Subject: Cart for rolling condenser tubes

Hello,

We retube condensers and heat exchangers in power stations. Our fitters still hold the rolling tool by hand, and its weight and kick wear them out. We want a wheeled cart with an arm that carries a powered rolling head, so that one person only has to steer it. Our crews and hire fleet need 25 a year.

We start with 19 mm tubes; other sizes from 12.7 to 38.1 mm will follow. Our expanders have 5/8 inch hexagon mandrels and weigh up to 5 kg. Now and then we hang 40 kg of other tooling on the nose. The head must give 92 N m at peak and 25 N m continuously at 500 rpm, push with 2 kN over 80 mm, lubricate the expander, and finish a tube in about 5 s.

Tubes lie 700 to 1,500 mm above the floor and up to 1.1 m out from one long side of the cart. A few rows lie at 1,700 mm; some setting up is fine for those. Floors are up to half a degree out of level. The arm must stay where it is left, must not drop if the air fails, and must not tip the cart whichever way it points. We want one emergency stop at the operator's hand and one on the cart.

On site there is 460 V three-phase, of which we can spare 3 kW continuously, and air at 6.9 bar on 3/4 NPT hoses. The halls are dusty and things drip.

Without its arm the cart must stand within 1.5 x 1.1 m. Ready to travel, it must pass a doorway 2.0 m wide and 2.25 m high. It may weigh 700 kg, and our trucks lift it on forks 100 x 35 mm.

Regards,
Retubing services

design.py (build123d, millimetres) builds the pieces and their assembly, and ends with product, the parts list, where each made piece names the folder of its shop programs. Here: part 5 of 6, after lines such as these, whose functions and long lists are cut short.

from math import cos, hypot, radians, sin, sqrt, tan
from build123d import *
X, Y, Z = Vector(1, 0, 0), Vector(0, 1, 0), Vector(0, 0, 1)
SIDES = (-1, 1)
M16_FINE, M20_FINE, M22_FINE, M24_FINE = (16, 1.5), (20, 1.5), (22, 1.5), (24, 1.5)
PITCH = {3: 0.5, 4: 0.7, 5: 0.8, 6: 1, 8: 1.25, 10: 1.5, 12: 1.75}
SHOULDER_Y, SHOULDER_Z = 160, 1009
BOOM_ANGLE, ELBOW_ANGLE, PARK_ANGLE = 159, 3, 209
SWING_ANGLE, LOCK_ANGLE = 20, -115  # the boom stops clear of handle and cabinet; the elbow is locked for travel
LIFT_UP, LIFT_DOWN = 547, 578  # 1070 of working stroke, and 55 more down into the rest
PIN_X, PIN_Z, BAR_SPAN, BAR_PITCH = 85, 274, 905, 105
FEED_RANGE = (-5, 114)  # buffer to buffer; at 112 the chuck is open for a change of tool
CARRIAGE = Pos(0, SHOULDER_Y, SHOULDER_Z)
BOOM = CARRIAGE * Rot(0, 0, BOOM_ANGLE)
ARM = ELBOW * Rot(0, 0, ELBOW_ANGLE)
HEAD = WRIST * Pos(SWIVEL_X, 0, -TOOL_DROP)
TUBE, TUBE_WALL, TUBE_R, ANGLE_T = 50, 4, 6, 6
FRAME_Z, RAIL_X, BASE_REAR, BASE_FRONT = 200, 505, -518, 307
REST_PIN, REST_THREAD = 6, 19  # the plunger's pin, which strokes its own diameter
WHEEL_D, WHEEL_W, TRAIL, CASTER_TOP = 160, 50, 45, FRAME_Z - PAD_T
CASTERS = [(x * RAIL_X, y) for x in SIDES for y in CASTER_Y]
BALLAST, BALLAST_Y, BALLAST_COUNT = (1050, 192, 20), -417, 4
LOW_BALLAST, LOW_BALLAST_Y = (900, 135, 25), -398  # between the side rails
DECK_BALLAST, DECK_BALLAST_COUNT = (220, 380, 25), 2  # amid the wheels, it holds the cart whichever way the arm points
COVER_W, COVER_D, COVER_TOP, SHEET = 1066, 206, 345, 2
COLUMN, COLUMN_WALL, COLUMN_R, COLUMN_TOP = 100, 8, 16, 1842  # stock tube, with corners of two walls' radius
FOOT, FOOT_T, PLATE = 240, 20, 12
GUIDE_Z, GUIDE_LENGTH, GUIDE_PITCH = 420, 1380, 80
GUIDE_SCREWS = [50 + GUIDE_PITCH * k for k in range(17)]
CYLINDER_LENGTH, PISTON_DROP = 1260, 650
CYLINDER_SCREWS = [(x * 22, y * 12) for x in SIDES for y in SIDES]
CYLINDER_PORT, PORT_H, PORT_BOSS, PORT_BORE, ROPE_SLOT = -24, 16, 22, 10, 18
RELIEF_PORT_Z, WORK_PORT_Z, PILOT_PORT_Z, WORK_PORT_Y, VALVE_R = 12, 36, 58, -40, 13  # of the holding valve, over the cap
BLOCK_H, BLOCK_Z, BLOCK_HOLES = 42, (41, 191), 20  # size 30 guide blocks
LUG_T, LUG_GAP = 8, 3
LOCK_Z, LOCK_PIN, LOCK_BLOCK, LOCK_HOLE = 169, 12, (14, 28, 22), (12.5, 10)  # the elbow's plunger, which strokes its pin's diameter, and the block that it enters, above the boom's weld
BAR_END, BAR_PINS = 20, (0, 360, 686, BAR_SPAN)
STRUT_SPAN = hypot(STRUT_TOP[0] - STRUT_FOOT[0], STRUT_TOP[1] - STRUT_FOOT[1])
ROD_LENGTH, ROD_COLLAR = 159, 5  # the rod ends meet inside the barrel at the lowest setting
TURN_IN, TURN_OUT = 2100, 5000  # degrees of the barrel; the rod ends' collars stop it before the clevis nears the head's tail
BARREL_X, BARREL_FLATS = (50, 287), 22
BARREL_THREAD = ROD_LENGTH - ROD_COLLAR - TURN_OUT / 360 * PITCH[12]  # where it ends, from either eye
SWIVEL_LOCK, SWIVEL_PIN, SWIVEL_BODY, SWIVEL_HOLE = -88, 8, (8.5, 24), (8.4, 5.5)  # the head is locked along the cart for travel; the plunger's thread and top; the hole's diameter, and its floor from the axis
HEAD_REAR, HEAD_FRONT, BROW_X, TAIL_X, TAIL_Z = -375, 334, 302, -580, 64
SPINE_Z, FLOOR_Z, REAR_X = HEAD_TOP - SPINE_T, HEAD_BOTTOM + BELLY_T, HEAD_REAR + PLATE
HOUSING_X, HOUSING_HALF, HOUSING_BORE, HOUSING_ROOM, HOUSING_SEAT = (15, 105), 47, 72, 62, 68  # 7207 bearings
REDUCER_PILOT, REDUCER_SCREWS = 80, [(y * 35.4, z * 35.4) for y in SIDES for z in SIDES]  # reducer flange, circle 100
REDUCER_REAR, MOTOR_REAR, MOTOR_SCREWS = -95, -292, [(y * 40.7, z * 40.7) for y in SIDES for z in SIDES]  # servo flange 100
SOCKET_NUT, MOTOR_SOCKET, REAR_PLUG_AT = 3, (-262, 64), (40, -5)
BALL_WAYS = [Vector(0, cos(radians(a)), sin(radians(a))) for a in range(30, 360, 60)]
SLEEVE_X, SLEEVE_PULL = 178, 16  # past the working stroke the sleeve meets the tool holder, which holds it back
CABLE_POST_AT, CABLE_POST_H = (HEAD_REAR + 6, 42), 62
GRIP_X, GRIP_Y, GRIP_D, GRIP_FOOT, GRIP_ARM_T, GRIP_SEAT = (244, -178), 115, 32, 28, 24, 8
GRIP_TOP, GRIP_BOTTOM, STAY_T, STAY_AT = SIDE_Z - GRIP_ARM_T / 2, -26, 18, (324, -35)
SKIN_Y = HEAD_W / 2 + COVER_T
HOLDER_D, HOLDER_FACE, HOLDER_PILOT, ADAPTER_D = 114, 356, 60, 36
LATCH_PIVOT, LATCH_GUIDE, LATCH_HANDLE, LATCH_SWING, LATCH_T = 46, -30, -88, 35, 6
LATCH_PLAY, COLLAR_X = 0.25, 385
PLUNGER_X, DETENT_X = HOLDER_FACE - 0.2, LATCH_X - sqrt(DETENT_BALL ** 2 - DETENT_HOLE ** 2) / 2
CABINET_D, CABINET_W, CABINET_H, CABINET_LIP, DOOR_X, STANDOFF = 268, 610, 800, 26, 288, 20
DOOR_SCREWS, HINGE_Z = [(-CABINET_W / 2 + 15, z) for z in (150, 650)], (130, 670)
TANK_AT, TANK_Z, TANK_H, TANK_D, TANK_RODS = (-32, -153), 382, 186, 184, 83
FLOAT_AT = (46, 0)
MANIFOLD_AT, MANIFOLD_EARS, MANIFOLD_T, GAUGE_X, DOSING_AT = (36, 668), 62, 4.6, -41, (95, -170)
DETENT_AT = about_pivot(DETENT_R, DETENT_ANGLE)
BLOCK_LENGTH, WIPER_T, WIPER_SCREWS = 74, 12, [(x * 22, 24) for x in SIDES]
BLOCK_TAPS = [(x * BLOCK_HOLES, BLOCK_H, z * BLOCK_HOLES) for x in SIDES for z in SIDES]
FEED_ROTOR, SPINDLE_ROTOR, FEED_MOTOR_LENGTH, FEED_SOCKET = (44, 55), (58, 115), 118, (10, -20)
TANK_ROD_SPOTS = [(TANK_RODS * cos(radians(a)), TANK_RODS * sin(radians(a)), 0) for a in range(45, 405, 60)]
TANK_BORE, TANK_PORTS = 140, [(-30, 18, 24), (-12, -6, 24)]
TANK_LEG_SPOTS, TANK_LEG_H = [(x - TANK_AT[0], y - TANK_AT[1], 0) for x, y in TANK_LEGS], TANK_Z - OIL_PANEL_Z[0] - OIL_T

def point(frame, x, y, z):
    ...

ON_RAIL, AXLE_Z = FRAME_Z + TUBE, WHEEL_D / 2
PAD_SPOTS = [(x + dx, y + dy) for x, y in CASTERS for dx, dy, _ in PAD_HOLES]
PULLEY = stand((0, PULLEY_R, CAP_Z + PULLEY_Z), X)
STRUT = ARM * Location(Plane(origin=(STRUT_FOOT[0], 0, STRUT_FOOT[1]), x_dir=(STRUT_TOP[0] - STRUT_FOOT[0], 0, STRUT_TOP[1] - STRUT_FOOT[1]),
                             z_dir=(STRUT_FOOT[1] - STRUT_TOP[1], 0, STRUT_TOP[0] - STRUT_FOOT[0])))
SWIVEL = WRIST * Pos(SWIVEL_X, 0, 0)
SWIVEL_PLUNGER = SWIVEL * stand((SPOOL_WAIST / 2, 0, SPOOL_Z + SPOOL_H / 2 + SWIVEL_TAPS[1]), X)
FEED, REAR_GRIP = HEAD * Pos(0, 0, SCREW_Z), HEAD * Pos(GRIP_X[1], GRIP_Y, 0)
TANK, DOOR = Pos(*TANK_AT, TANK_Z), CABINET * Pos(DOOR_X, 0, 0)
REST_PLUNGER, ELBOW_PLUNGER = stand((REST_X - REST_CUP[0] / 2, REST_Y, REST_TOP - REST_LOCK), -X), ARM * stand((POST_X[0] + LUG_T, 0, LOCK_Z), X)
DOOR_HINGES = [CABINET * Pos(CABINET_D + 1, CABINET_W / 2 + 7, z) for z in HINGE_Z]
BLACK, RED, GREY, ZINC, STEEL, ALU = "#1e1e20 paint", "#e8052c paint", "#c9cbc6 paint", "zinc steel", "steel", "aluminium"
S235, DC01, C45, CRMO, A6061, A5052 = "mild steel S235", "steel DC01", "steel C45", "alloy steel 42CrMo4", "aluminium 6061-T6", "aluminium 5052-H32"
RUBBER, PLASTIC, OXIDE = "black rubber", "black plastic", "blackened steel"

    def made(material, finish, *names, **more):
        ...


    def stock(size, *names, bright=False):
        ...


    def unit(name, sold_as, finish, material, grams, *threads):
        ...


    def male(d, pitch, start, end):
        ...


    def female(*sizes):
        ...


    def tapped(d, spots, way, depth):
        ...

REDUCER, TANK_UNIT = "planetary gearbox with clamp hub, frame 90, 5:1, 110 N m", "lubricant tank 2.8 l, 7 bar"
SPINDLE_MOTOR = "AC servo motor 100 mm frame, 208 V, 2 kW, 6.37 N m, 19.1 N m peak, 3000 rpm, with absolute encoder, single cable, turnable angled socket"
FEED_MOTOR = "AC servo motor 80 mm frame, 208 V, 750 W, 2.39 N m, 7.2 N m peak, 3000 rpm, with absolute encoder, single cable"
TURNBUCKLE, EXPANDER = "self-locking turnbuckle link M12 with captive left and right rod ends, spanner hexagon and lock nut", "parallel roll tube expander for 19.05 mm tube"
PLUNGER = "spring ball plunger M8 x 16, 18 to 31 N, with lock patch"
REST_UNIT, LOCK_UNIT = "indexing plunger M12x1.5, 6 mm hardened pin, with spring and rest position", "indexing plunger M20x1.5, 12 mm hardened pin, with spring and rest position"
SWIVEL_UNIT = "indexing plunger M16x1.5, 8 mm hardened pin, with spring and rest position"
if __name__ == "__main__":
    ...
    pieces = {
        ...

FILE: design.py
        **made(A6061, ALU, "Rear plate", threads=[*tapped(6, [(*CABLE_POST_AT, FLOOR_Z)], Z, 12), female(*M16_FINE, (HEAD_REAR, *REAR_PLUG_AT), (REAR_X, *REAR_PLUG_AT))]),
        **made(A6061, ALU, "Cable post", threads=[male(6, 1, 2, 16)]),
        **made(A6061, ALU, "Grip arm", threads=[female(*M20_FINE, (0, GRIP_Y - SKIN_Y, -GRIP_ARM_T / 2), (0, GRIP_Y - SKIN_Y, GRIP_ARM_T / 2))]),
        **made(A6061, ALU, "Rear grip", threads=[male(*M20_FINE, GRIP_TOP + 3, GRIP_TOP + GRIP_ARM_T)]),
        **made(A6061, "dark grey anodised aluminium", "Front grip", threads=[male(*M20_FINE, GRIP_TOP + 3, GRIP_TOP + GRIP_ARM_T)]),
        **made(A6061, "grey anodised aluminium", "Hanger beam"),
        **made(A5052, RED, "Head cover", "Tail roof", "Tail floor", "Belly plate"),
        **made("PET", "clear", "Window"),

        **stock("ISO4017 M8x25", "Caster bolt"), **stock("ISO4017 M8x50", "Jack screw"), **stock("ISO4017 M8x55", "Handle bolt"), **stock("ISO4017 M8x70", "Clevis bolt"),
        **stock("ISO4017 M10x25", "Transformer bolt, thread lock"), **stock("ISO4017 M10x40", "Strut bolt"), **stock("ISO4017 M10x50", "Cabinet bolt"), **stock("ISO4017 M12x60", "Deck ballast bolt, thread lock"), **stock("ISO4017 M12x150", "Ballast bolt"),
        **stock("ISO10511 M4", "Window nut"), **stock("ISO7040 M6", "Regulator nut"), **stock("ISO7040 M8", "Caster nut", "Rope nut", "Clevis nut", "Handle nut"),
        **stock("ISO7040 M10", "Cabinet nut"), **stock("ISO7040 M12", "Ballast nut", "Hanger nut"), **stock("ISO4032 M8", "Jack nut", "Hook nut"),
        **stock("ISO7089 M10", "Cabinet washer"), **stock("ISO7089 M12", "Foot washer", "Hanger washer"), **stock("ISO7089 M20", "Hinge washer"),
        **stock("ISO7380 M4x10", "Cover screw", "Tail screw", "Air panel screw", "Gland plate screw"), **stock("ISO7380 M4x12", "Window screw"), **stock("ISO7380 M5x8", "Unit screw"),
        **stock("ISO7380 M6x8", "Air box screw"), **stock("ISO7380 M6x10", "Ballast cover screw", "Loop clamp screw", "Tube clip screw", "Earth screw"),
        **stock("ISO7380 M6x12", "Hood screw", "Link screw, thread lock", "Skin screw", "Mounting plate screw", "Door screw", "Filter screw", "Oiler screw", "Lubricant panel screw", "Shelf screw"),
        **stock("ISO7380 M6x16", "Belly screw", "Latch handle screw, thread lock", "Column cap screw", "Regulator screw"),
        **stock("ISO4762 M3x16", "Home switch screw"), **stock("ISO4762 M4x16", "Wiper screw", "Thrust cap screw", "Spindle cap screw"), **stock("ISO4762 M4x20", "Feed rail screw"), **stock("ISO4762 M4x30", "Saddle screw"), **stock("ISO4762 M5x20", "End stop screw", "Feed motor screw"),
        **stock("ISO4762 M6x20", "Ball nut screw", "Grip screw"), **stock("ISO4762 M6x25", "Cylinder screw", "Rear plate screw"), **stock("ISO4762 M6x70", "Reducer screw", "Station screw"),
        **stock("ISO4762 M8x16", "Carriage screw", "Yoke screw, thread lock", bright=True), **stock("ISO4762 M8x20", "Lower stop screw"), **stock("ISO4762 M8x25", "Spine screw", "Tongue screw", "Spindle motor screw", "Holder screw", "Stay screw"),
        **stock("ISO4762 M8x30", "Housing screw", "Guide rail screw"), **stock("ISO4762 M8x50", "Beam screw"), **stock("ISO4762 M12x35", "Foot screw"), **stock("ISO4762 M12x90", "Hanger bolt", bright=True),
        **stock("ISO4026 M5x6", "Passage plug, thread seal", "Grip set screw"), **stock("ISO4026 M6x16", "Axle set screw"),
        **stock("ISO2338 4x8", "Drive pin"), **stock("ISO2338 6x30", "Spine dowel", "Housing dowel"),
        **stock("DIN6799 9", "Clevis clip"), **stock("CLINCH M4", "Clinch nut", "Floor clinch nut"), **stock("BALL 8", "Chuck ball"), **stock("ORING 32.5x2", "Adapter O-ring"), **stock("ORING 9x1.8", "Mandrel O-ring"),
        **stock("BEARING 6004", "Pulley bearing inner", "Pulley bearing outer"), **stock("BEARING 6001", "Support bearing inner", "Support bearing outer"),

        **unit("Rest plunger", REST_UNIT, ZINC, STEEL, 25, male(12, 1.5, 0, -REST_THREAD)), **unit("Rest plunger pin", REST_UNIT, ZINC, STEEL, 45),
        **unit("Elbow plunger", LOCK_UNIT, OXIDE, STEEL, 125, male(*M20_FINE, 0, -LUG_T)), **unit("Elbow plunger pin", LOCK_UNIT, OXIDE, STEEL, 75),
        **unit("Swivel plunger", SWIVEL_UNIT, OXIDE, STEEL, 55, male(*M16_FINE, 0, -SWIVEL_BODY[0])), **unit("Swivel plunger pin", SWIVEL_UNIT, ZINC, STEEL, 50),
        **unit("Swivel drag spring", "disc springs DIN 2093 A 14, six in series, 6.6 free, 800 N at 5.25", OXIDE, "spring steel", 4),
        **unit("Swivel drag nut", "thin lock nut M20x1.5, 27 across flats", OXIDE, STEEL, 12, female(*M20_FINE, 0, 5)),
        **unit("Tube plug", "ribbed plug for 50 x 50 tube", PLASTIC, "LDPE", 12),
        **unit("Rigid caster fork", "rigid caster 160 x 50, 400 kg", ZINC, STEEL, 1200), **unit("Rigid caster wheel", "rigid caster 160 x 50, 400 kg", "#2b2b2b plastic", "polyurethane", 1700),
        **unit("Swivel caster plate", "swivel caster 160 x 50 with lock, 400 kg", ZINC, STEEL, 700), **unit("Swivel caster fork", "swivel caster 160 x 50 with lock, 400 kg", ZINC, STEEL, 750),
        **unit("Swivel caster wheel", "swivel caster 160 x 50 with lock, 400 kg", "#2b2b2b plastic", "polyurethane", 1700),
        **unit("Handle elbow", "slip-on pipe clamp elbow with set screws, 1 inch", ZINC, "cast iron", 390),
        **unit("Transformer bumper", "rubber bumper 30 x 10", RUBBER, "rubber", 8),
        **unit("Transformer", "three-phase transformer 480 V to 208 V star, 6 kVA, enclosed, with inlet and 10 A primary fuses", "#b4b8b4 paint", STEEL, 82000),
        **unit("Air inlet valve", "lockout shut-off valve 3/4 NPT", "brass", "brass", 420, male(10, 1.5, 0, -11), female(26.67, 1.814, (-40, 0, 30), (-24, 0, 30))),
        **unit("Balance cylinder", "pneumatic cable cylinder, 63 mm bore, 1150 stroke, 6 bar", ALU, ALU, 4200, *tapped(6, [(x, y, 0) for x, y in CYLINDER_SCREWS], -Z, 15),
               female(*M16_FINE, (0, CYLINDER_PORT, PORT_H), (0, CYLINDER_PORT, PORT_H - 12))),
        **unit("Holding valve", "pilot-operated check valve M16x1.5, full bore, 1600 l/min, shuts under 5 bar of pilot", "nickel", "brass", 210, male(*M16_FINE, 0, -10),
               female(*M16_FINE, *[(0, WORK_PORT_Y - CYLINDER_PORT + y, WORK_PORT_Z - PORT_H + PLATE) for y in (0, 10)])),
        **unit("Hose burst valve", "air fuse M16x1.5, shuts over 400 l/min out of the cylinder, for tube 10", ALU, ALU, 36, male(*M16_FINE, 0, -8)),
        **unit("Balance piston", "pneumatic cable cylinder, 63 mm bore, 1150 stroke, 6 bar", ALU, ALU, 330),
        **unit("Guide rail", "profile rail size 30, 1380 long", STEEL, STEEL, 6200),
        **unit("Guide block", "profile rail block size 30", STEEL, STEEL, 860, *tapped(8, BLOCK_TAPS, -Y, 10),
               *[thread for side in SIDES for thread in tapped(4, [(x, y, side * BLOCK_LENGTH / 2) for x, y in WIPER_SCREWS], Z * -side, 11)]),
        **unit("Guide block wiper", "lubricating wiper for profile rail size 30", "#2f86d0 plastic", "acetal (POM)", 20),
        **unit("Carriage buffer", "urethane buffer 25 x 15, M8 stud", "#d81830 plastic", "rubber", 16, male(8, 1.25, 0, -8)),
        **unit("Feed buffer", "rubber buffer 15 x 10, M6 stud", RUBBER, "rubber", 6, male(6, 1, 0, -9)),
        **unit("Relief valve", "safety valve 4.8 bar with push relief, M10x1 taper", "brass", "brass", 45, male(10, 1, 0, -6)), **unit("Relief elbow", "compression elbow M10x1 taper, for copper tube 6", "nickel", "brass", 12, male(10, 1, 0, -5.5)),
        **unit("Hoist ring", "swivel hoist ring M12, 1000 kg", OXIDE, STEEL, 330, male(12, 1.75, 0, -12)),
        **unit("Rope terminal", "swaged rope stud M8", ZINC, STEEL, 45, male(8, 1.25, 0, -34)),
        **unit("Hinge bearing cup", "tapered roller bearing 32006", STEEL, STEEL, 55), **unit("Hinge bearing cone", "tapered roller bearing 32006", STEEL, STEEL, 115),
        **unit("Swivel bearing cup", "tapered roller bearing 32005", STEEL, STEEL, 40), **unit("Swivel bearing cone", "tapered roller bearing 32005", STEEL, STEEL, 75),
        **unit("Hinge seal", "dust lip seal 40 x 55 x 2.5", RUBBER, "rubber NBR", 4), **unit("Swivel seal", "dust lip seal 30 x 48 x 3", RUBBER, "rubber NBR", 4),
        **unit("Swivel stop pin", "hardened dowel pin ISO 8734 10 x 45", STEEL, "bearing steel 100Cr6", 27), **unit("Spindle seal", "shaft seal 42 x 55 x 7", RUBBER, "rubber NBR", 12),
        **unit("Hinge nut", "thin prevailing torque nut M20x1.5", ZINC, STEEL, 45, female(*M20_FINE, 0, 14)),
        **unit("Hinge shim", "laminated shim ring 30 x 42 x 2.5, peeled to suit in layers of 0.05", STEEL, STEEL, 8), **unit("Preload shim", "laminated shim ring 30 x 38 x 1.5, peeled to suit in layers of 0.025", STEEL, STEEL, 2),
        **unit("Drag spring", "disc springs DIN 2093 A 18, four nested pairs in series, 9.6 free, 2500 N at 8.4", OXIDE, "spring steel", 12),
        **unit("Drag nut", "thin lock nut M24x1.5, 30 across flats", OXIDE, STEEL, 13, female(*M24_FINE, 0, 5)),
        **unit("Dog screw", "dog point set screw ISO 4028 M8 x 25 with lock patch", OXIDE, STEEL, 8, male(8, 1.25, 0, -21)), **unit("Jam nut", "thin nut ISO 8675 M22x1.5", ZINC, STEEL, 55, female(*M22_FINE, 0, 11)),
        **unit("Link bush", "flanged bronze bush 12 x 16 x 8", "bronze", "sintered bronze", 8), **unit("Link washer", "large washer ISO 7093 M6", ZINC, STEEL, 3),
        **unit("Left-hand rod end", TURNBUCKLE, OXIDE, STEEL, 180, male(12, 1.75, (20, 0, 0), (ROD_LENGTH - ROD_COLLAR, 0, 0))),
        **unit("Right-hand rod end", TURNBUCKLE, OXIDE, STEEL, 180, male(12, 1.75, (20, 0, 0), (ROD_LENGTH - ROD_COLLAR, 0, 0))),
        **unit("Turnbuckle barrel", TURNBUCKLE, OXIDE, STEEL, 670, *[female(12, 1.75, (a, 0, 0), (b, 0, 0)) for a, b in zip(BARREL_X, (BARREL_THREAD, STRUT_SPAN - BARREL_THREAD))]),
        **unit("Motor gland", "cable gland M20x1.5, nickel-plated", "nickel", "brass", 36, male(20, 1.5, 0, -8)), **unit("Motor gland nut", "gland lock nut M20x1.5", "nickel", "brass", 7, female(20, 1.5, 0, 4)),
        **unit("Cabinet gland", "cable gland M16x1.5, nickel-plated", "nickel", "brass", 24, male(16, 1.5, 0, -8)),
        **unit("Gland nut", "gland lock nut M16x1.5", "nickel", "brass", 5, female(16, 1.5, 0, 4)), **unit("Panel nut", "panel lock nut M22x1.5", PLASTIC, "PA6", 3, female(22, 1.5, 0, 5)),
        **unit("Reset button", "push button 22 mm, 1 NO, 24 V, blue", "blue plastic", "PA6", 40, male(22, 1.5, 0, -20)), **unit("Reset nut", "panel lock nut M22x1.5", PLASTIC, "PA6", 3, female(22, 1.5, 0, 5)),
        **unit("Door gasket", "self-adhesive EPDM foam gasket 15 x 7", RUBBER, "foam", 45),
        **unit("Conduit gland", "conduit gland M32x1.5", "grey plastic", "PA6", 30, male(32, 1.5, 0, -8)), **unit("Conduit nut", "gland lock nut M32x1.5", "nickel", "brass", 14, female(32, 1.5, 0, 5)),
        **unit("Feed rail", "profile rail size 15, 340 long", STEEL, STEEL, 495),
        **unit("Feed block", "profile rail block size 15", STEEL, STEEL, 180, *tapped(4, [(x * 13, y * 13, -28) for x in SIDES for y in SIDES], Z, 6)),
        **unit("Home switch", "inductive proximity switch 8 x 8 x 40, side sensing, 3 mm on all metals, 24 V", "nickel", "brass", 15),
        **unit("Ball screw", "ball screw 20 x 5 with nut, ends machined", STEEL, STEEL, 1300, male(15, 1, (-297, 0, 0), (-313, 0, 0))), **unit("Ball nut", "ball screw 20 x 5 with nut, ends machined", STEEL, STEEL, 350),
        **unit("Thrust bearing inner", "angular contact bearing 7202", STEEL, STEEL, 22), **unit("Thrust bearing outer", "angular contact bearing 7202", STEEL, STEEL, 24),
        **unit("Spindle bearing inner", "angular contact bearing 7207", STEEL, STEEL, 140), **unit("Spindle bearing outer", "angular contact bearing 7207", STEEL, STEEL, 145),
        **unit("Ball screw lock nut", "bearing lock nut M15x1", OXIDE, STEEL, 22, female(15, 1, 0, 10)), **unit("Spindle lock nut", "bearing lock nut M35x1.5", OXIDE, STEEL, 80, female(35, 1.5, 0, 10)),
        **unit("Feed coupling", "bellows coupling with clamp hubs 19/12, 18 N m", ALU, ALU, 110),
        **unit("Feed motor stator", FEED_MOTOR, BLACK, ALU, 2100, male(17, 1, (-FEED_MOTOR_LENGTH, *FEED_SOCKET), (-FEED_MOTOR_LENGTH - 12, *FEED_SOCKET))), **unit("Feed motor rotor", FEED_MOTOR, STEEL, STEEL, 800),
        **unit("Spindle motor stator", SPINDLE_MOTOR, BLACK, ALU, 4400, male(23, 1, *[(MOTOR_SOCKET[0] - REDUCER_REAR, y, MOTOR_SOCKET[1]) for y in (13, 25)])),
        **unit("Motor plug", "keyed right-angle hybrid servo plug M23, 30 A, with clamp for flat cable", "nickel", "zinc", 120, female(23, 1, (0, 13.5, 0), (0, 25, 0))),
        **unit("Spindle motor rotor", SPINDLE_MOTOR, STEEL, STEEL, 2200),
        **unit("Servo plug", "keyed servo plug M17, 14 A", PLASTIC, "zinc", 45, female(17, 1, 0, 12)), **unit("Power plug", "keyed right-angle hybrid servo plug M23, 30 A", PLASTIC, "zinc", 140, female(23, 1, 0, -12)),
        **unit("Power socket", "keyed hybrid servo panel socket M23, 30 A, with angled back shell and clamp for flat cable", "nickel", "zinc", 80, male(23, 1, 0, -22)), **unit("Power socket nut", "panel nut M23x1", PLASTIC, "brass", 5, female(23, 1, 0, SOCKET_NUT)),
        **unit("Feed socket", "keyed hybrid servo panel socket M17, 14 A, with angled back shell", "nickel", "zinc", 48, male(17, 1, 0, -22)), **unit("Feed socket nut", "panel nut M17x1", PLASTIC, "brass", 4, female(17, 1, 0, SOCKET_NUT)),
        **unit("Signal socket", "keyed panel socket M12, 4 pole", "nickel", "brass", 18, male(12, 1, 0, -22)), **unit("Signal plug", "keyed plug M12, 4 pole", PLASTIC, "TPU", 14, female(12, 1, 0, 12)),
        **unit("Lubricant coupling", "self-sealing bulkhead coupling M12x1, for tube 5", "nickel", "brass", 20, male(12, 1, 0, -22)),
        **unit("Lubricant plug", "self-sealing screw coupler M12x1, for tube 5", PLASTIC, "brass", 18, female(12, 1, 0, 12)), **unit("Socket nut", "panel nut M12x1", PLASTIC, "brass", 3, female(12, 1, 0, SOCKET_NUT)),
        **unit("Reducer case", REDUCER, ALU, STEEL, 2300, *tapped(6, [(HOUSING_X[0], y, z) for y, z in REDUCER_SCREWS], -X, 15), *tapped(8, [(REDUCER_REAR, y, z) for y, z in MOTOR_SCREWS], X, 18)),
        **unit("Reducer output", REDUCER, STEEL, STEEL, 700), **unit("Reducer input", REDUCER, STEEL, STEEL, 300),
        **unit("Chuck ring", "round wire snap ring DIN 7993 A 28", OXIDE, "spring steel", 2),
        **unit("Latch plunger", PLUNGER, OXIDE, STEEL, 4, male(8, 1.25, 0, -16)), **unit("Latch plunger ball", PLUNGER, STEEL, STEEL, 0.4),
        **unit("Lubricant fitting", "push-in fitting M5", "nickel", "brass", 6, male(5, 0.8, 0, -4)),
        **unit("Latch shoulder screw", "low head shoulder screw 10 x 6.5, M8, with thread lock patch", ZINC, STEEL, 14, male(8, 1.25, 0, -10)),
        **unit("Expander collar", EXPANDER, STEEL, STEEL, 150, female(16, 1, (COLLAR_X, 0, 0), (COLLAR_X + 10, 0, 0))),
        **unit("Expander cage", EXPANDER, STEEL, STEEL, 170), **unit("Expander mandrel", "hardened expander mandrel 9.4 with 5/8 inch quick-change hexagon", STEEL, STEEL, 215),
        **unit("Grease hole plug", "snap-in hole plug 8", "grey plastic", "PA6", 1), **unit("Rear plug", "blanking plug M16x1.5", PLASTIC, "PA6", 3, male(*M16_FINE, 0, -8)), **unit("Grip sleeve", "rubber hand grip 28 x 106", "#3a3a3a rubber", "rubber", 35),
        **unit("Abort button", "push button 12 mm, 24 V, yellow", "yellow plastic", "PA6", 4, male(12, 0.75, 0, -7)), **unit("Start button", "push button 12 mm, 24 V, green", "green plastic", "PA6", 4, male(12, 0.75, 0, -7)),
        **unit("Emergency stop box", "emergency stop station, 2 NC, 24 V, with conduit nipple", PLASTIC, "PC", 110),
        **unit("Emergency stop button", "emergency stop station, 2 NC, 24 V, with conduit nipple", "red plastic", "PC", 15),
        **unit("Grip socket", "keyed panel socket M12, 8 pole, M12x1.5 stud", "nickel", "brass", 16, male(12, 1.5, -5, -13), male(12, 1, 0, 9)),
        **unit("Grip plug", "keyed plug M12, 8 pole, with bend guard", "white plastic", "TPU", 16, female(12, 1, 0, 9)), **unit("Loop clamp", "cushioned loop clamp 25", ZINC, STEEL, 22), **unit("Tube clip", "cushioned loop clamp 6", ZINC, STEEL, 8),
        **unit("Hood grommet", "grommet 6 x 12 for 3 mm wall", RUBBER, "rubber NBR", 1), **unit("Earth lug", "serrated ring cable lug M6", "nickel", "copper", 1),
        **unit("Weld stud", "flanged weld stud 12 x 18, tapped M6", GREY, S235, 12, female(6, 1, 0, STANDOFF - SHEET)),
        **unit("Strut channel", "perforated strut channel 41 x 21, 600 long", BLACK, STEEL, 1050),
        **unit("Spindle servo drive", "servo drive 208 V, 2 kW, 12 A, 36 A peak, with safe torque off", PLASTIC, ALU, 2700), **unit("Feed servo drive", "servo drive 208 V, 750 W, 5 A, 15 A peak, with safe torque off", PLASTIC, ALU, 1600),
        **unit("Line filter", "three-phase line filter 250 V, 20 A", ZINC, STEEL, 1000), **unit("Braking resistor", "braking resistor 40 ohm, 200 W, with thermal switch", ALU, ALU, 600),
        **unit("DIN rail", "DIN rail 35 x 7.5", ZINC, STEEL, 160), **unit("PLC", "PLC 24 V, 10 W, 16 inputs, 12 outputs", "dark grey plastic", "PC", 600),
        **unit("Power supply", "DIN rail power supply 208 V to 24 V, 5 A", ALU, ALU, 620), **unit("Safety relay", "two-channel safety relay 24 V, with cross-fault detection and monitored reset", "yellow plastic", "PA6", 190),
        **unit("Terminal strip", "terminal strip 4 mm2, 32 A, with earth terminals", "grey plastic", "PA6", 320), **unit("Contactor", "contactor 3 pole, 25 A, with mirror contact, 24 V coil with diode", "grey plastic", "PA6", 480),
        **unit("Circuit breaker", "circuit breakers, 3 pole 20 A and 2 pole 2 A", "white plastic", "PA6", 600),
        **unit("Filter fan", "snap-in filter fan 24 V, 5 W, 125 cut-out", "#dcdcda plastic", "ABS", 450), **unit("Outlet filter", "snap-in outlet filter, 125 cut-out", "#dcdcda plastic", "ABS", 140),
        **unit("USB port", "panel USB socket 22 mm with cap", "dark grey plastic", "PA6", 30, male(22, 1.5, 0, -24)),
        **unit("Cabinet emergency stop", "emergency stop button 22 mm, 2 NC, 24 V", "red plastic", "PA6", 70, male(22, 1.5, 0, -20)),
        **unit("Main switch", "main switch 3 pole, 32 A, centre mount", "red plastic", "PA6", 160, male(22, 1.5, 0, -20)), **unit("Touch screen", "touch screen 10 inch, 24 V, 12 W", PLASTIC, "PC", 1200),
        **unit("Door hinge pin half", "weld-on lift-off hinge 12 x 70", GREY, S235, 45), **unit("Door hinge socket half", "weld-on lift-off hinge 12 x 70", GREY, S235, 38),
        **unit("Balance regulator", "precision balancer regulator, 2 mbar response, 1200 l/min feed and relief, pilot stage on dry supply air, sealed stop at 4.5 bar, panel mount", ZINC, "zinc", 600, male(22, 1.5, 0, 14), male(6, 1, 46, 55)),
        **unit("Air shut-off valve", "rotary valve 3/2, panel mount", ZINC, "zinc", 180, male(22, 1.5, 0, 8), male(6, 1, 16, 25)),
        **unit("Balance knob", "knob 24, M6, red", "red plastic", "PA6", 6, female(6, 1, 0, 10)), **unit("Shut-off knob", "wing knob 24, M6", "dark grey plastic", "PA6", 8, female(6, 1, 0, 10)),
        **unit("Check valve", "bulkhead check valve with gauge port", "brass", "brass", 210, male(16, 1.5, 0, 8), female(10, 1, (-14, 0, -75), (-5, 0, -75))),
        **unit("Work union", "bulkhead push-in union 10", PLASTIC, "PA6", 22, male(20, 1.5, 0, -10)), **unit("Pilot union", "bulkhead push-in union 6", "orange plastic", "PA6", 11, male(14, 1, 0, -10)),
        **unit("Work union nut", "panel nut M20x1.5", "nickel", "brass", 7, female(20, 1.5, 0, 4)), **unit("Pilot union nut", "panel nut M14x1", "nickel", "brass", 3, female(14, 1, 0, 4)),
        **unit("Pressure gauge", "pressure gauge 50, 0 to 10 bar", "chrome", STEEL, 90, male(10, 1, 0, -8)),
        **unit("Filter regulator", "filter regulator 1/2, with wall bracket", "#343436 paint", "zinc", 850, female(12, 1.5, (0, 27, 0), (0, 17, 0))),
        **unit("Air line oiler", "air line oiler 59 ml for reversing flow, 1100 l/min each way, with wall bracket", "#d8d8d6 paint", ALU, 480, female(12, 1.5, (-28, 0, 0), (-18, 0, 0))),
        **unit("Brass elbow", "swivel hose elbow M12x1.5", "brass", "brass", 110, male(12, 1.5, 0, -8)),
        **unit("Lubricant regulator", "twin regulator manifold, 0 to 7 bar", PLASTIC, ALU, 520, female(10, 1, (GAUGE_X, -34, 58), (GAUGE_X, -25, 58))),
        **unit("Tank bottom", TANK_UNIT, ALU, ALU, 1100, female(25, 1.5, (*FLOAT_AT, 0), (*FLOAT_AT, 20)), *tapped(6, TANK_LEG_SPOTS, Z, 12), *tapped(8, TANK_ROD_SPOTS, Z, 16)), **unit("Tank tube", TANK_UNIT, "clear", "PC", 610), **unit("Tank lid", TANK_UNIT, ALU, ALU, 1500, *[female(12, 1.5, (x, y, z), (x, y, z - 10)) for x, y, z in TANK_PORTS]),
        **unit("Tank level switch", "reed float switch M25x1.5, 24 V, 10 bar, with seal", "#c8402a plastic", "PP", 25, male(25, 1.5, 0, 20)), **unit("Tank tie rod", "tie bolt M8 x 224 with hexagon socket", ZINC, STEEL, 100, male(8, 1.25, -6, 24)), **unit("Tank fitting", "quick coupling M12x1.5", "brass", "brass", 40, male(12, 1.5, 0, -8)), **unit("Tank leg", "spacer M6 x 26, male and female", "brass", "brass", 48, female(6, 1, 0, 20), male(6, 1, TANK_LEG_H, TANK_LEG_H + 10)),
        **unit("Dosing valve", "solenoid valve 2/2, 24 V, 5 W", "#5fae86 plastic", "brass", 260, *tapped(6, [(0, side * 12, 0) for side in SIDES], Z, 10)),
    }

    # Order of assembly. Each step also says which body its copies ride on.
    bodies = {"frame": []}

    def n(name, first=1, last=None):
        return [f"{name}-{k}" for k in range(first, (last or first) + 1)]

    def every(name, count):
        return n(name, 1, count)

    def put(copies, way=None, travel=60, body="frame", **more):
        copies = [copies] if isinstance(copies, str) else copies
        for copy, on in zip(copies, [body] * len(copies) if isinstance(body, str) else body):
            if on != "frame" and copy[0] != "@":
                bodies.setdefault(on, []).append(copy)
        return {"put": copies, **({"from": list(way), "travel": travel} if way else {}), **more}

    def singly(copies, *how, **more):
        return [put(copy, *how, **more) for copy in copies]

    def group(name, *steps):
        return {"group": name, "steps": list(steps)}

    def inside_nuts(*numbers):
        return [put(f"Cabinet {part}-{k}", path=[[30, 0, 0], [0, 60, 60 if k < 4 else -60], [CABINET_D, 0, 0]]) for part in ("washer", "nut") for k in numbers]

    AHEAD, SIDE = point(ARM, 1, 0, 0) - ARM.position, point(ARM, 0, 1, 0) - ARM.position
    BOOM_AHEAD, BOOM_SIDE = point(BOOM, 1, 0, 0) - BOOM.position, point(BOOM, 0, 1, 0) - BOOM.position
    STRUT_WAY = point(STRUT, 1, 0, 0) - STRUT.position
    BALLS_OUT, SLEEVE_BACK = [point(HEAD, *way) - HEAD.position for way in BALL_WAYS], {"Chuck sleeve-1": list(AHEAD * -10)}
    CHUCK_OPEN = {**SLEEVE_BACK, **{f"Chuck ball-{k}": list(way * 2.3) for k, way in enumerate(BALLS_OUT, 1)}}
    LINK_BODIES = ["post", "post", "inner straps", "inner straps", "outer straps", "outer straps", "wrist", "wrist"]
    DIN_UNITS = ["PLC-1", "Power supply-1", "Safety relay-1", "Terminal strip-1", *every("Contactor", 2), "Circuit breaker-1"]
    HINGE_BODIES, DOOR_BOLTS = ["carriage", "carriage", "post", "post"], ["lower door screw", "upper door screw"]
    order = [
        put("Cross tube-1"), put(every("Stringer", 3), Y), put("Cross tube-2", Y), put(every("Fork pocket", 2), -Z),
        put([f"Gusset-{k}" for k in (1, 3, 5, 7)], -Y), put([f"Gusset-{k}" for k in (2, 4, 6, 8)], Y),
        put(every("Side rail", 2), Z), put("Rear angle-1", -Y), put(every("Ballast sleeve", 2), Z), put(every("Caster pad", 4), -Z), put("Deck-1", Z), put("Rest post-1", Z), put("Rest cup-1", Z), put(every("Handle socket", 2), Z),
        put(["Rest plunger-1", "Rest plunger pin-1"], -X, body=["frame", "rest lock"]), put(every("Tube plug", 2), Y), put(n("Tube plug", 3, 4), -X), put(n("Tube plug", 5, 6), X),
        *[put([f"Rigid caster fork-{k}", f"Rigid caster wheel-{k}"], -Z, body=["frame", f"wheel {k}"]) for k in (1, 2)],
        *[put([f"Swivel caster {part}-{k}" for part in ("plate", "fork", "wheel")], -Z, body=["frame", f"fork {k}", f"wheel {k + 2}"]) for k in (1, 2)],
        *[put(n("Caster bolt", k + 1), path=[[0, 0, 27], [0, 30, 0], [0, 0, 40]] if y < BASE_REAR + TUBE and abs(x) < RAIL_X else [[0, 0, 60]]) for k, (x, y) in enumerate(PAD_SPOTS)],
        *singly(every("Caster nut", 16), -Z, 15),
        *[put(n("Ballast plate", k), Z) for k in range(1, BALLAST_COUNT + 1)], put(every("Ballast bolt", 4), Z, 160), put(every("Ballast nut", 2), -Z, 30),
        put("Low ballast plate-1", path=[[0, 0, -3 * LOW_BALLAST[2]], [0, -220, 0]]), put(n("Ballast nut", 3, 4), -Z, 50),
        *singly(every("Deck ballast plate", DECK_BALLAST_COUNT), -Z), put(every("Deck ballast bolt, thread lock", 4), -Z, 70),
        put("Ballast cover-1", Z, 160), put(every("Ballast cover screw", 4), -Y),

        group("column", put("Column-1"), put("Rail pad-1", Y), put("Column foot-1", -Z), put(every("Cabinet bracket", 2), X),  # the pad is milled before foot and brackets go on
              group("cap", put("Column cap-1"), put(every("Pulley cheek", 2), Z), put(every("Cap post", 4), -Z), put(["Balance cylinder-1", "Balance piston-1"], -Z, 60, ["frame", "piston"]),
                    put(every("Cylinder screw", 4), Z, 170), put("Holding valve-1", Z), put("Relief elbow-1", X, 15)),
              put("@cap", Z, CYLINDER_LENGTH + 80), put(every("Column cap screw", 2), -Y), put(n("Column cap screw", 3, 4), Y),
              put("Guide rail-1", Y), put(every("Guide rail screw", len(GUIDE_SCREWS)), Y),
              *[step for k in (2, 1) for step in (
                  group(f"guide block {k}", put(n("Guide block", k), body="carriage"),
                        *[put(copies, way, body="carriage") for end, way in ((2 * k - 1, -Z), (2 * k, Z)) for copies in (n("Guide block wiper", end), n("Wiper screw", 2 * end - 1, 2 * end))]),
                  put(f"@guide block {k}", path=[[0, 0, GUIDE_Z - 55 - SHOULDER_Z - BLOCK_Z[k - 1]], [0, 100, 0]]))],
              put("Lower stop-1", Y), put(every("Lower stop screw", 2), Y), put("Carriage buffer-1", Z, 20), put(n("Carriage buffer", 2, 3), -Z, 20),
              group("pulley", put("Rope pulley-1", body="pulley"), *[put([f"Pulley bearing inner-{k}", f"Pulley bearing outer-{k}"], X * side, body=["frame", "pulley"]) for k, side in zip((1, 2), SIDES)],
                    put("Pulley spacer-1", -X), put("Pulley spacer-2", X)),
              put("@pulley", Z, 150), put("Pulley axle-1", -X, 100), put(every("Axle set screw", 2), Y),
              group("hood", put("Hood-1"), put("Hood roof-1", Z), put("Hood grommet-1", -Y, 20)), put("@hood", Z, 160), put([*every("Hood screw", 4), "Hose burst valve-1"], -Y), put("Relief valve-1", -X), put("Hoist ring-1", -X)),
        put("@column", Z), *singly(every("Foot washer", 8), Z), *singly(every("Foot screw", 8), Z), put("Air inlet valve-1", Z),

        group("carriage", put("Carriage plate-1", body="carriage"), put([*every("Shoulder lug", 2), "Rope anchor-1", "Swing stop-1"], Y, body="carriage"), put("Park stop-1", -X, body="carriage")),
        put("@carriage", Y), put(every("Carriage screw", 8), Y, body="carriage"), put("Rope terminal-1", Z, body="carriage"), put("Rope nut-1", -Z, 15, "carriage"),
        group("boom", put("Boom-1", body="boom"), put("Barrel-1", -BOOM_AHEAD, body="boom"), put("Barrel-2", BOOM_AHEAD, body="boom"), put("Lock block-1", -BOOM_SIDE, body="boom"),
              put(every("Hinge sleeve", 2), Z, 180, ["carriage", "post"]), put(every("Preload shim", 2), Z, body=["carriage", "post"]),
              *[step for k, way in enumerate((-BOOM_AHEAD, BOOM_AHEAD), 1) for step in (  # the drags are drawn up once the pins are tight
                  group(f"drag {k}", put(n("Drag screw", k), body="boom"), put(n("Drag spring", k), -way, 25, "boom"), put(n("Drag shoe", k), -way, 25, "boom")),
                  put(f"@drag {k}", way), put(n("Drag nut", k), way, 20, "boom"))],
              *[step for k, on in enumerate(HINGE_BODIES, 1) for way in [Z * (-1) ** k] for step in (
                  put([f"Hinge bearing cup-{k}", f"Hinge bearing cone-{k}"], way, body=["boom", on]), put(n("Hinge spacer", k), way, body=on), put(n("Hinge seal", k), way, body="boom"))]),
        put("@boom", BOOM_AHEAD, 120), put("Hinge shim-1", Y, body="carriage"), put("Hinge pin-1", Z, 260, "carriage"), put("Hinge washer-1", -Z, body="carriage"), put("Hinge nut-1", -Z, body="carriage"),
        group("post", put("Post web-1", body="post"), put(every("Post ear", 2), AHEAD, body="post"), put("Post side-1", -SIDE, body="post"), put("Post side-2", SIDE, body="post"), put(every("Elbow lug", 2), -AHEAD, body="post"),
              put(["Elbow plunger-1", "Elbow plunger pin-1"], AHEAD, 90, ["post", "elbow lock"])),
        put("@post", AHEAD, 120), put("Hinge shim-2", SIDE, body="post"), put("Hinge pin-2", Z, 260, "post"), put("Hinge washer-2", -Z, body="post"), put("Hinge nut-2", -Z, body="post"),
        group("clevis", put("Clevis plate-1", body="lower bar"), put(every("Clevis ear", 2), -Z, body="lower bar")),
        group("lower bar", put("Lower bar-1", body="lower bar"), put(every("Clevis sleeve", 2), Z, body="lower bar"), put([f"Link bush-{k}" for k in (1, 3, 5, 7)], -SIDE, body="lower bar"), put([f"Link bush-{k}" for k in (9, 11, 13, 15)], SIDE, body="lower bar"),
              put("@clevis", -Z), put(every("Clevis bolt", 2), -Z, 80, "lower bar"), put(every("Clevis nut", 2), Z, body="lower bar")),
        group("upper bar", put("Upper bar-1", body="upper bar"), put([f"Link bush-{k}" for k in (2, 4, 6, 8)], -SIDE, body="upper bar"), put([f"Link bush-{k}" for k in (10, 12, 14, 16)], SIDE, body="upper bar")),
        put("@lower bar", AHEAD, 80), put("Link pin-1", SIDE, 80, "post"), put("@upper bar", AHEAD, 80), put("Link pin-2", SIDE, 80, "post"),
        group("wrist", put("Wrist web-1", body="wrist"), put(every("Wrist side", 2), -AHEAD, body="wrist")), put("@wrist", AHEAD),
        put(["Strap-1", "Strap-3"], -SIDE, body=["inner straps", "outer straps"]), put(["Strap-2", "Strap-4"], SIDE, body=["inner straps", "outer straps"]),
        put(n("Link pin", 3, 8), SIDE, 80, LINK_BODIES[2:]), put(every("Link washer", 8), -SIDE, body=LINK_BODIES), put(every("Link screw, thread lock", 8), -SIDE, body=LINK_BODIES),
        group("turnbuckle", put(["Left-hand rod end-1", "Turnbuckle barrel-1", "Right-hand rod end-1"], body=["lower rod end", "turnbuckle", "upper rod end"])),
        put("@turnbuckle", -Z, 80), put(every("Clevis pin", 2), SIDE, body=["post", "lower bar"]), put(every("Clevis clip", 2), -AHEAD, 25, ["post", "lower bar"]),

        put(every("Handle post", 2), Z, 80), put(every("Handle bolt", 2), Y), put(every("Handle nut", 2), -Y, 16),
        group("handle", put("Handle bar-1"), put("Handle elbow-1", -Y), put("Handle elbow-2", Y)), put("@handle", Z),
        put(every("Transformer bumper", 4), Z), put("Transformer-1", Z, 200), put(every("Transformer bolt, thread lock", 4), Z, 30), put("Earth lug-1", Z), put("Earth screw-1", Z),
        put("Lubricant panel-1", -Y, 30), put(every("Lubricant panel screw", 4), -Y, 30), put("Lubricant regulator-1", -Y), put(every("Regulator screw", 2), -Y, 30), put("Regulator nut-1", Y, 20), put("Pressure gauge-2", -Y),
        group("tank", put(["Tank bottom-1", "Tank tube-1", "Tank lid-1"]), put(every("Tank tie rod", 6), Z, TANK_H + 50), put(["Tank level switch-1", *every("Tank leg", 3)], -Z, 80)), put("@tank", -Y, 200), put(every("Tank fitting", 2), Z, 15), put("Dosing valve-1", Z), put(every("Shelf screw", 5), -Z, 30),
        group("cabinet", put("Cabinet shell-1"), put("Cabinet floor-1", -Z), put("Cabinet roof-1", Z), put(every("Cabinet gutter", 2), X), put(every("Cabinet rim", 2), X), put(every("Door hinge pin half", 2), Y),
              *singly(every("Weld stud", 7), X, 30), *[put(n("Floor clinch nut", k), path=[[0, 0, 40], [CABINET_D, 0, 0]]) for k in range(1, 9)], put("Earth lug-2", X), put("Earth screw-2", X),
              put(every("Strut spacer", 6), -X), put(every("Strut channel", 2), -X), put(every("Strut bolt", 2), -X), *inside_nuts(3, 6),
              group("gland plate", put("Gland plate-1"), put([*every("Cabinet gland", 5), "Motor gland-1", "Conduit gland-1"], -Z), put([*every("Gland nut", 5), "Motor gland nut-1", "Conduit nut-1"], Z, 20)),
              put("@gland plate", -Z), put(every("Gland plate screw", 8), -Z),
              group("hook", put("Cord hook-1"), put("Hook nut-1", Z, 30)), put("@hook", -Z), put("Hook nut-2", Z, 20)),
        put("@cabinet", X), *singly(every("Cabinet bolt", 4), -X), *inside_nuts(1, 2, 4, 5),
        group("air box", put("Air box-1"), *[put(n("Clinch nut", k), path=[[10, 0, 0], [0, -40 if k < 4 else 40, 0], [-40, 0, 0]]) for k in range(1, 7)], put("Check valve-1", -Z), put("Gland nut-6", Z, 15), put(["Work union-1", "Pilot union-1"], Z), put(["Work union nut-1", "Pilot union nut-1"], path=[[0, 0, -25], [0, -30, 0], [-60, 0, 0]]), put("Pressure gauge-1", -X),
              group("air panel", put("Air panel-1"), put(["Balance regulator-1", "Air shut-off valve-1"], X, 70), put(n("Panel nut", 4, 5), -X, 70), put(["Balance knob-1", "Shut-off knob-1"], -X)),
              put("@air panel", -X, 100), put(every("Air panel screw", 6), -X)),
        put("@air box", -Y), put(every("Air box screw", 2), -Y, 20), put("Filter regulator-1", -X), put(every("Filter screw", 2), -X), put("Brass elbow-1", Y, 20),
        put("Loop clamp-1", X), put("Loop clamp screw-1", X),
        put("Air line oiler-1", -Y), put(every("Oiler screw", 2), -Y), put("Brass elbow-2", -X), put("Tube clip-1", -Y), put("Tube clip screw-1", -Y),
        group("panel", put("Mounting plate-1"), put(["Spindle servo drive-1", "Feed servo drive-1", "Line filter-1", "Braking resistor-1", *every("DIN rail", 2)], X), put(every("Unit screw", 12), X), put(DIN_UNITS, X)),
        put("@panel", X, 300), put(every("Mounting plate screw", 4), X), put(["Filter fan-1", "USB port-1"], -Y, 80), put(["Outlet filter-1", "Cabinet emergency stop-1"], Y, 80),
        put("Panel nut-1", Y, 30), put("Panel nut-2", -Y, 50),
        group("door", put("Cabinet door-1", body="door"), put(every("Door hinge socket half", 2), Y, body="door"), *singly(["Weld stud-8", "Earth lug-3", "Earth screw-3"], -X, body="door"),
              put("Door gasket-1", -X, body="door"), put(["Touch screen-1", "Main switch-1", "Reset button-1"], X, 80, "door"), put(["Panel nut-3", "Reset nut-1"], -X, 70, "door")),
        put("@door", turn={"at": list(DOOR_HINGES[0].position), "axis": list(Z), "angle": 90}, path=[[0, 0, 25], [0, 120, 0]]), put(every("Door screw", 2), X, body=DOOR_BOLTS),

        group("swivel", put("Swivel yoke-1", body="wrist"), put("Swivel spool-1", AHEAD, 90, "wrist"), put(every("Swivel stop", 2), -Z, body="wrist"),
              *[put([f"Swivel bearing cup-{k}", f"Swivel bearing cone-{k}"], Z * side, body=["wrist", "head"]) for k, side in zip((1, 2), SIDES)], put("Swivel seal-1", -Z, body="wrist"),
              group("hanger", put("Hanger-1", body="head"), put(every("Jack nut", 2), Z, body="head"), put(every("Jack screw", 2), Z, body="head"),
                    group("shaft", put("Swivel shaft-1", body="head"), put("Swivel stop pin-1", -AHEAD, body="head"), put("Jam nut-1", -Z, body="head")),
                    put("@shaft", Z), put("Dog screw-1", -SIDE, body="head")),
              put("@hanger", -Z, 220), put("Swivel cap-1", Z, body="head"), put("Hinge nut-3", Z, body="head"),
              group("swivel drag", put("Swivel drag screw-1", body="wrist"), put("Swivel drag spring-1", -AHEAD, 25, "wrist"), put("Swivel drag shoe-1", -AHEAD, 25, "wrist")),
              put("@swivel drag", AHEAD), put("Swivel drag nut-1", AHEAD, 20, "wrist"),
              put(["Swivel plunger-1", "Swivel plunger pin-1"], AHEAD, 90, ["wrist", "swivel lock"])),
        put("@swivel", AHEAD), *singly(every("Yoke screw, thread lock", 4), AHEAD, 18, "wrist"),
        group("head", put("Spine-1", body="head"), *[put(n("Feed rail", k), body="head", path=[list(SIDE * side), [0, 0, -60]]) for k, side in zip((1, 2), SIDES)], put(every("Feed rail screw", 12), -Z, body="head"),
              put(["Feed block-1", "Feed block-3"], AHEAD, 350, "saddle"), put(["Feed block-2", "Feed block-4"], AHEAD, 190, "saddle"),
              group("saddle", put("Spindle housing-1", body="saddle"), put(every("Housing dowel", 2), Z, body="saddle"), put("Saddle-1", Z, body="saddle"), put(every("Housing screw", 4), Z, body="saddle")),
              put("@saddle", path=[list(SIDE * -0.5), [0, 0, -60]]), *singly(every("Saddle screw", 16), -Z, 35, "saddle"),
              put(["Ball screw-1", "Ball nut-1"], -AHEAD, 360, ["feed screw", "saddle"]), put(every("Ball nut screw", 4), -AHEAD, 30, "saddle"),
              put(["Support bearing inner-1", "Support bearing outer-1"], AHEAD, body=["feed screw", "head"]),
              group("end stops", put("End stop-1", body="head"), put("Feed buffer-1", AHEAD, body="head"), put("Home switch-1", -Z, body="head"), put(every("Home switch screw", 2), -Z, body="head")), put("@end stops", -Z),
              group("other stop", put("End stop-2", body="head"), put("Feed buffer-2", AHEAD, body="head")), put("@other stop", -Z), put(every("End stop screw", 4), Z, body="head"),
              put("Thrust block-1", -AHEAD, 80, "head"), put(n("Spine dowel", 3, 4), Z, body="head"), put(n("Spine screw", 3, 4), Z, body="head"),
              *[put([f"Thrust bearing inner-{k}", f"Thrust bearing outer-{k}"], -AHEAD, 80, ["feed screw", "head"]) for k in (1, 2)],
              put("Ball screw lock nut-1", -AHEAD, body="feed screw"), put("Thrust cap-1", -AHEAD, body="head"), put(every("Thrust cap screw", 4), -AHEAD, 30, "head"), put("Feed coupling-1", -AHEAD, body="feed screw"),
              put(["Reducer case-1", "Reducer output-1", "Reducer input-1"], -AHEAD, 60, ["saddle", "spindle", "spindle rotor"]), put(every("Reducer screw", 4), AHEAD, 110, "saddle"),
              put(["Spindle motor stator-1", "Spindle motor rotor-1"], -AHEAD, 60, ["saddle", "spindle rotor"]), put(every("Spindle motor screw", 4), -AHEAD, 30, "saddle"), put("Motor plug-1", SIDE, body="saddle"),
              group("spindle", put("Spindle-1", body="spindle"), *[put([f"Spindle bearing inner-{k}", f"Spindle bearing outer-{k}"], -AHEAD, 90, ["spindle", "saddle"]) for k in (1, 2)], put("Spindle lock nut-1", -AHEAD, body="spindle")),
              put("@spindle", AHEAD, 100),
              group("spindle cap", put("Spindle cap-1", body="saddle"), put("Spindle seal-1", AHEAD, body="saddle")), put("@spindle cap", AHEAD, 80), put(every("Spindle cap screw", 4), AHEAD, 30, "saddle"),
              put("Chuck spring-1", AHEAD, body="spindle"), *[put(n("Chuck ball", k), way, 12, "spindle") for k, way in enumerate(BALLS_OUT, 1)],
              put("Chuck sleeve-1", AHEAD, body="sleeve"), put("Chuck ring-1", AHEAD, 30, "spindle", aside=SLEEVE_BACK),
              group("nose", put("Nose-1", body="head"), put(n("Feed buffer", 3, 4), -AHEAD, body="head"),
                    group("holder", put("Tool holder-1", body="head"), put(["Drive pin-1", "Lubricant fitting-1"], -AHEAD, body="head"), put("Passage plug, thread seal-1", -SIDE, body="head"),
                          put(["Latch plunger-1", "Latch plunger ball-1"], -AHEAD, body=["head", "detent"])),
                    put("@holder", AHEAD), put(every("Holder screw", 4), AHEAD, body="head")),
              put("@nose", AHEAD), put(every("Spine dowel", 2), Z, body="head"), put([*every("Spine screw", 2), *every("Tongue screw", 4)], Z, body="head"),
              put("Rear plate-1", -AHEAD, body="head"), put([*every("Rear plate screw", 2), "Rear plug-1"], -AHEAD, body="head"),
              put(["Feed motor stator-1", "Feed motor rotor-1"], -AHEAD, body=["head", "feed screw"]), put(every("Feed motor screw", 4), -AHEAD, 30, "head"), put("Servo plug-1", -AHEAD, body="head"),
              group("belly", put("Belly plate-1", body="head"), put(["Power socket-1", "Feed socket-1", "Signal socket-1", "Lubricant coupling-1"], Z, body="head"),
                    put(["Power socket nut-1", "Feed socket nut-1", *every("Socket nut", 2)], -Z, body="head")),
              put("@belly", -Z), put([*every("Belly screw", 4), "Cable post-1"], -Z, body="head"),
              put("Hanger beam-1", Z, body="head"), put(every("Beam screw", 4), Z, body="head"),
              group("tail", put("Tail roof-1", body="head"), put("Tail floor-1", -Z, body="head")), put("@tail", -AHEAD, 260), put(every("Tail screw", 2), Z, body="head"), put(n("Tail screw", 3, 4), -AHEAD, 20, "head"),

              *[step for k, way in enumerate((-SIDE, SIDE)) for step in (
                  group(f"cover {k + 1}", put(n("Head cover", k + 1), body="head"), put(n("Window", k + 1), -way, body="head"), put(n("Window screw", 4 * k + 1, 4 * k + 4), way, body="head"),
                        put(n("Window nut", 4 * k + 1, 4 * k + 4), -way, body="head"), put(n("Grease hole plug", 2 * k + 1, 2 * k + 2), way, body="head")),
                  put(f"@cover {k + 1}", way), put(n("Cover screw", 5 * k + 1, 5 * k + 5), way, body="head"))],
              put(every("Skin screw", 9), -SIDE, body="head"), put([*n("Skin screw", 10, 11), *every("Grip arm", 2)], SIDE, body="head"), put(every("Grip screw", 4), SIDE, body="head"),
              put(["Front grip-1", "Rear grip-1"], -Z, body="head"), put("Grip stay-1", SIDE, body="head"), put(["Grip screw-5", *every("Grip set screw", 2)], SIDE, body="head"), put(["Stay screw-1", "Grip sleeve-1"], -Z, 120, "head"),
              put(["Abort button-1", "Start button-1"], -AHEAD, 20, "head"), put(["Emergency stop box-1", "Emergency stop button-1"], AHEAD, 20, "head"),
              put(["Station spacer-1", "Grip socket-1"], Z, body="head"), put(every("Station screw", 2), SIDE, 90, "head"),
              group("adapter", put("Cage adapter-1", body="head"), put("Adapter O-ring-1", -AHEAD, 20, "head"), put("Adapter O-ring-2", AHEAD, 60, "head"), put("Mandrel O-ring-1", -AHEAD, 20, "head"),
                    put("Expander mandrel-1", -AHEAD, 220, "spindle")),
              put("@adapter", AHEAD, 200, aside=CHUCK_OPEN),
              group("latch", put("Latch-1", body="latch"), put("Latch handle-1", -AHEAD, body="latch"), put("Latch handle screw, thread lock-1", AHEAD, body="latch")),
              put("@latch", AHEAD, 270), put(every("Latch shoulder screw", 2), AHEAD, body="head")),
        put("@head", -Z), put("Hanger washer-1", SIDE, body="head"), put("Hanger bolt-1", SIDE, 100, "head"), put("Hanger nut-1", -SIDE, body="head"),
        put(["Expander collar-1", "Expander cage-1"], AHEAD, 160, ["head", "cage"]),
        put(["Power plug-1", "Servo plug-2", "Signal plug-1", "Lubricant plug-1"], -Z, body="head"), put("Grip plug-1", Z, 20, "head"), put("Loop clamp-5", -Z, body="head"), put("Loop clamp screw-5", -Z, body="head"),
        put(n("Loop clamp", 2, 3), -BOOM_SIDE, body="boom"), put(n("Loop clamp screw", 2, 3), -BOOM_SIDE, body="boom"), put("Loop clamp-4", SIDE, body="post"), put("Loop clamp screw-4", SIDE, body="post"),
    ]

    def pairs(kind, *sets):
        """Joins of one kind; a single copy stands for itself against each of a list."""
        return [[a, b, kind] for first, second in sets for a, b in (zip(first, second) if isinstance(first, list) else ((first, other) for other in second))]

    joins = [
        *pairs("weld",  # MIG fillet welds; TIG on sheet
               *[(tube, [*every("Stringer", 3), *every("Fork pocket", 2), *every("Side rail", 2), "Deck-1"]) for tube in every("Cross tube", 2)],
               (every("Cross tube", 2) * 4, every("Gusset", 8)), ("Fork pocket-1", every("Gusset", 4)), ("Fork pocket-2", n("Gusset", 5, 8)), ("Rear angle-1", every("Side rail", 2)), ("Deck-1", n("Stringer", 2, 3)),
               ("Side rail-1", every("Caster pad", 2)), ("Side rail-2", [*n("Caster pad", 3, 4), *every("Handle socket", 2)]), ("Rest post-1", ["Stringer-1", "Rest cup-1"]),
               (every("Ballast sleeve", 2), every("Side rail", 2)), (every("Clevis sleeve", 2), ["Lower bar-1"] * 2),  # dressed flush
               ("Column-1", ["Column foot-1", "Rail pad-1", *every("Cabinet bracket", 2)]), ("Column cap-1", [*every("Pulley cheek", 2), *every("Cap post", 4)]), ("Hood-1", ["Hood roof-1"]),
               ("Carriage plate-1", [*every("Shoulder lug", 2), "Rope anchor-1", "Park stop-1", "Swing stop-1"]), ("Boom-1", every("Barrel", 2)), ("Barrel-2", ["Lock block-1"]),
               ("Post web-1", [*every("Post side", 2), *every("Elbow lug", 2), *every("Post ear", 2)]), ("Clevis plate-1", every("Clevis ear", 2)), ("Wrist web-1", every("Wrist side", 2)),
               ("Swivel yoke-1", ["Swivel spool-1", *every("Swivel stop", 2)]), ("Tail roof-1", ["Tail floor-1"]), ("Cabinet shell-1", ["Cabinet floor-1", "Cabinet roof-1", *every("Door hinge pin half", 2)]),
               ("Cabinet shell-1", [*every("Weld stud", 7), *every("Cabinet rim", 2)]), (every("Cabinet gutter", 2), ["Cabinet floor-1", "Cabinet roof-1"]),
               ("Cabinet door-1", [*every("Door hinge socket half", 2), "Weld stud-8"])),
        *pairs("press", ([*every("Side rail", 2), *every("Cross tube", 2) * 2], every("Tube plug", 6)), ("Rope pulley-1", every("Pulley bearing outer", 2)),
               *[(["Barrel-1", "Barrel-1", "Barrel-2", "Barrel-2"], every(name, 4)) for name in ("Hinge bearing cup", "Hinge seal")], ("Swivel spool-1", every("Swivel bearing cup", 2)),
               (["Lower bar-1", "Upper bar-1"] * 8, every("Link bush", 16)), ("Swivel shaft-1", ["Swivel stop pin-1"]), ("Swivel yoke-1", ["Swivel seal-1"]),
               ("Nose-1", every("Spine dowel", 2)), ("Cabinet floor-1", every("Floor clinch nut", 8)),
               ("Thrust block-1", n("Spine dowel", 3, 4)), ("Spindle housing-1", every("Housing dowel", 2)), ("Spindle-1", every("Spindle bearing inner", 2)), ("Ball screw-1", ["Support bearing inner-1"]),
               ("Spindle cap-1", ["Spindle seal-1"]), ("Tool holder-1", ["Drive pin-1"]), ("Rear grip-1", ["Grip sleeve-1"]), ("Air box-1", every("Clinch nut", 6))),
        *pairs("clamp", ("Handle bar-1", every("Handle elbow", 2)), (every("Handle post", 2), every("Handle elbow", 2)), ("Feed coupling-1", ["Ball screw-1", "Feed motor rotor-1"]),
               ("Reducer input-1", ["Spindle motor rotor-1"])),
        ["Cabinet door-1", "Door gasket-1", "glue"],
        *pairs("snap", ("DIN rail-2", DIN_UNITS[:3]), ("DIN rail-1", DIN_UNITS[3:]), ("Cabinet shell-1", ["Filter fan-1", "Outlet filter-1"]), ("Cabinet door-1", ["Touch screen-1"]), ("Hood-1", ["Hood grommet-1"]),
               (every("Clevis pin", 2), every("Clevis clip", 2)), ("Spindle-1", ["Chuck ring-1"]), ("Head cover-1", every("Grease hole plug", 2)), ("Head cover-2", n("Grease hole plug", 3, 4))),
    ]

    def joint(name, kind, on, moves, at, axis, span=None, **more):
        return {"name": name, "type": kind, "on": on, "moves": moves, "at": list(at), "axis": list(axis), **({"range": span} if span else {}), **more}

    def pin(k, level):
        return point(ARM, PIN_X + BAR_PINS[k], 0, PIN_Z + level * BAR_PITCH)

    ELBOW_FOLD, TILT, DOOR_SWING, UNSCREW = 120, [-5, 12], 221, 12 * 360
    SWIVEL_SWING = 90  # the cable loop under the arm, 1250 long, is taut at 100 degrees
    joints = [
        joint("carriage", "slide", "frame", "carriage", CARRIAGE.position, Z, [-LIFT_DOWN, LIFT_UP]),
        joint("shoulder", "hinge", "carriage", "boom", CARRIAGE.position, Z, [SWING_ANGLE - BOOM_ANGLE, PARK_ANGLE - BOOM_ANGLE], holds_by=["Drag shoe-1", "Hinge sleeve-1"]),
        joint("elbow", "hinge", "boom", "post", ARM.position, Z, [-ELBOW_FOLD - ELBOW_ANGLE, ELBOW_FOLD - ELBOW_ANGLE], holds_by=["Drag shoe-2", "Hinge sleeve-2"]),
        joint("elbow lock", "slide", "post", "elbow lock", ELBOW_PLUNGER.position, -AHEAD, [0, LOCK_PIN], holds_by=["Elbow plunger pin-1", "Elbow plunger-1"], after={"elbow": LOCK_ANGLE - ELBOW_ANGLE}),
        joint("rest lock", "slide", "frame", "rest lock", REST_PLUNGER.position, X, [0, REST_PIN], holds_by=["Rest plunger pin-1", "Rest plunger-1"],
              after={"elbow": LOCK_ANGLE - ELBOW_ANGLE, "shoulder": PARK_ANGLE - BOOM_ANGLE, "carriage": -LIFT_DOWN}),
        joint("parallelogram", "hinge", "post", "lower bar", pin(0, 0), -SIDE, TILT, holds_by=["Turnbuckle barrel-1", "Right-hand rod end-1"]),
        joint("upper bar", "hinge", "post", "upper bar", pin(0, 1), -SIDE),
        *[joint(name, "hinge", "lower bar", name, pin(k, 0), SIDE) for k, name in enumerate(("inner straps", "outer straps", "wrist"), 1)],
        joint("strut foot", "hinge", "post", "lower rod end", STRUT.position, SIDE),
        joint("turnbuckle", "screw", "lower rod end", "turnbuckle", STRUT.position, STRUT_WAY, [-TURN_OUT, TURN_IN], pitch=-PITCH[12]),
        joint("strut top", "screw", "turnbuckle", "upper rod end", STRUT.position, STRUT_WAY, pitch=PITCH[12]),
        joint("swivel", "hinge", "wrist", "head", SWIVEL.position, Z, [-SWIVEL_SWING, SWIVEL_SWING], holds_by=["Swivel drag shoe-1", "Swivel shaft-1"]),
        joint("swivel lock", "slide", "wrist", "swivel lock", SWIVEL_PLUNGER.position, -AHEAD, [0, SWIVEL_PIN], holds_by=["Swivel plunger pin-1", "Swivel plunger-1"], after={"swivel": SWIVEL_LOCK}),
        joint("feed", "slide", "head", "saddle", FEED.position, AHEAD, list(FEED_RANGE)),
        joint("spindle", "hinge", "saddle", "spindle", HEAD.position, AHEAD),
        joint("feed screw", "hinge", "head", "feed screw", FEED.position, AHEAD),
        joint("spindle rotor", "hinge", "saddle", "spindle rotor", HEAD.position, AHEAD),
        joint("chuck sleeve", "slide", "spindle", "sleeve", HEAD.position, AHEAD, [-SLEEVE_PULL, 0]),
        joint("latch", "hinge", "head", "latch", point(HEAD, HOLDER_FACE, 0, LATCH_PIVOT), AHEAD, [-LATCH_SWING, 0], holds_by=["Latch plunger ball-1", "Latch-1"]),
        joint("detent", "slide", "head", "detent", point(HEAD, DETENT_X, *DETENT_AT), AHEAD, [-1, 0.4]),
        joint("cage", "hinge", "head", "cage", HEAD.position, AHEAD),
        *[joint(name, "screw", "frame", name, point(DOOR, 0, *spot), X, [0, UNSCREW], pitch=PITCH[6], comes_out=True) for name, spot in zip(DOOR_BOLTS, DOOR_SCREWS)],
        joint("door", "hinge", "frame", "door", DOOR_HINGES[0].position, Z, [0, DOOR_SWING], holds_by=["Door screw-1", "Cabinet door-1"], after=dict.fromkeys(DOOR_BOLTS, UNSCREW)),
        joint("piston", "slide", "frame", "piston", (0, 0, COLUMN_TOP - PISTON_DROP), Z, [-LIFT_UP, LIFT_DOWN]),
        joint("pulley", "hinge", "frame", "pulley", PULLEY.position, X),
        *[joint(f"wheel {k}", "hinge", "frame", f"wheel {k}", (*CASTERS[k - 1], AXLE_Z), Y) for k in (1, 2)],
        *[joint(f"fork {k}", "hinge", "frame", f"fork {k}", (*CASTERS[k + 1], CASTER_TOP), Z) for k in (1, 2)],
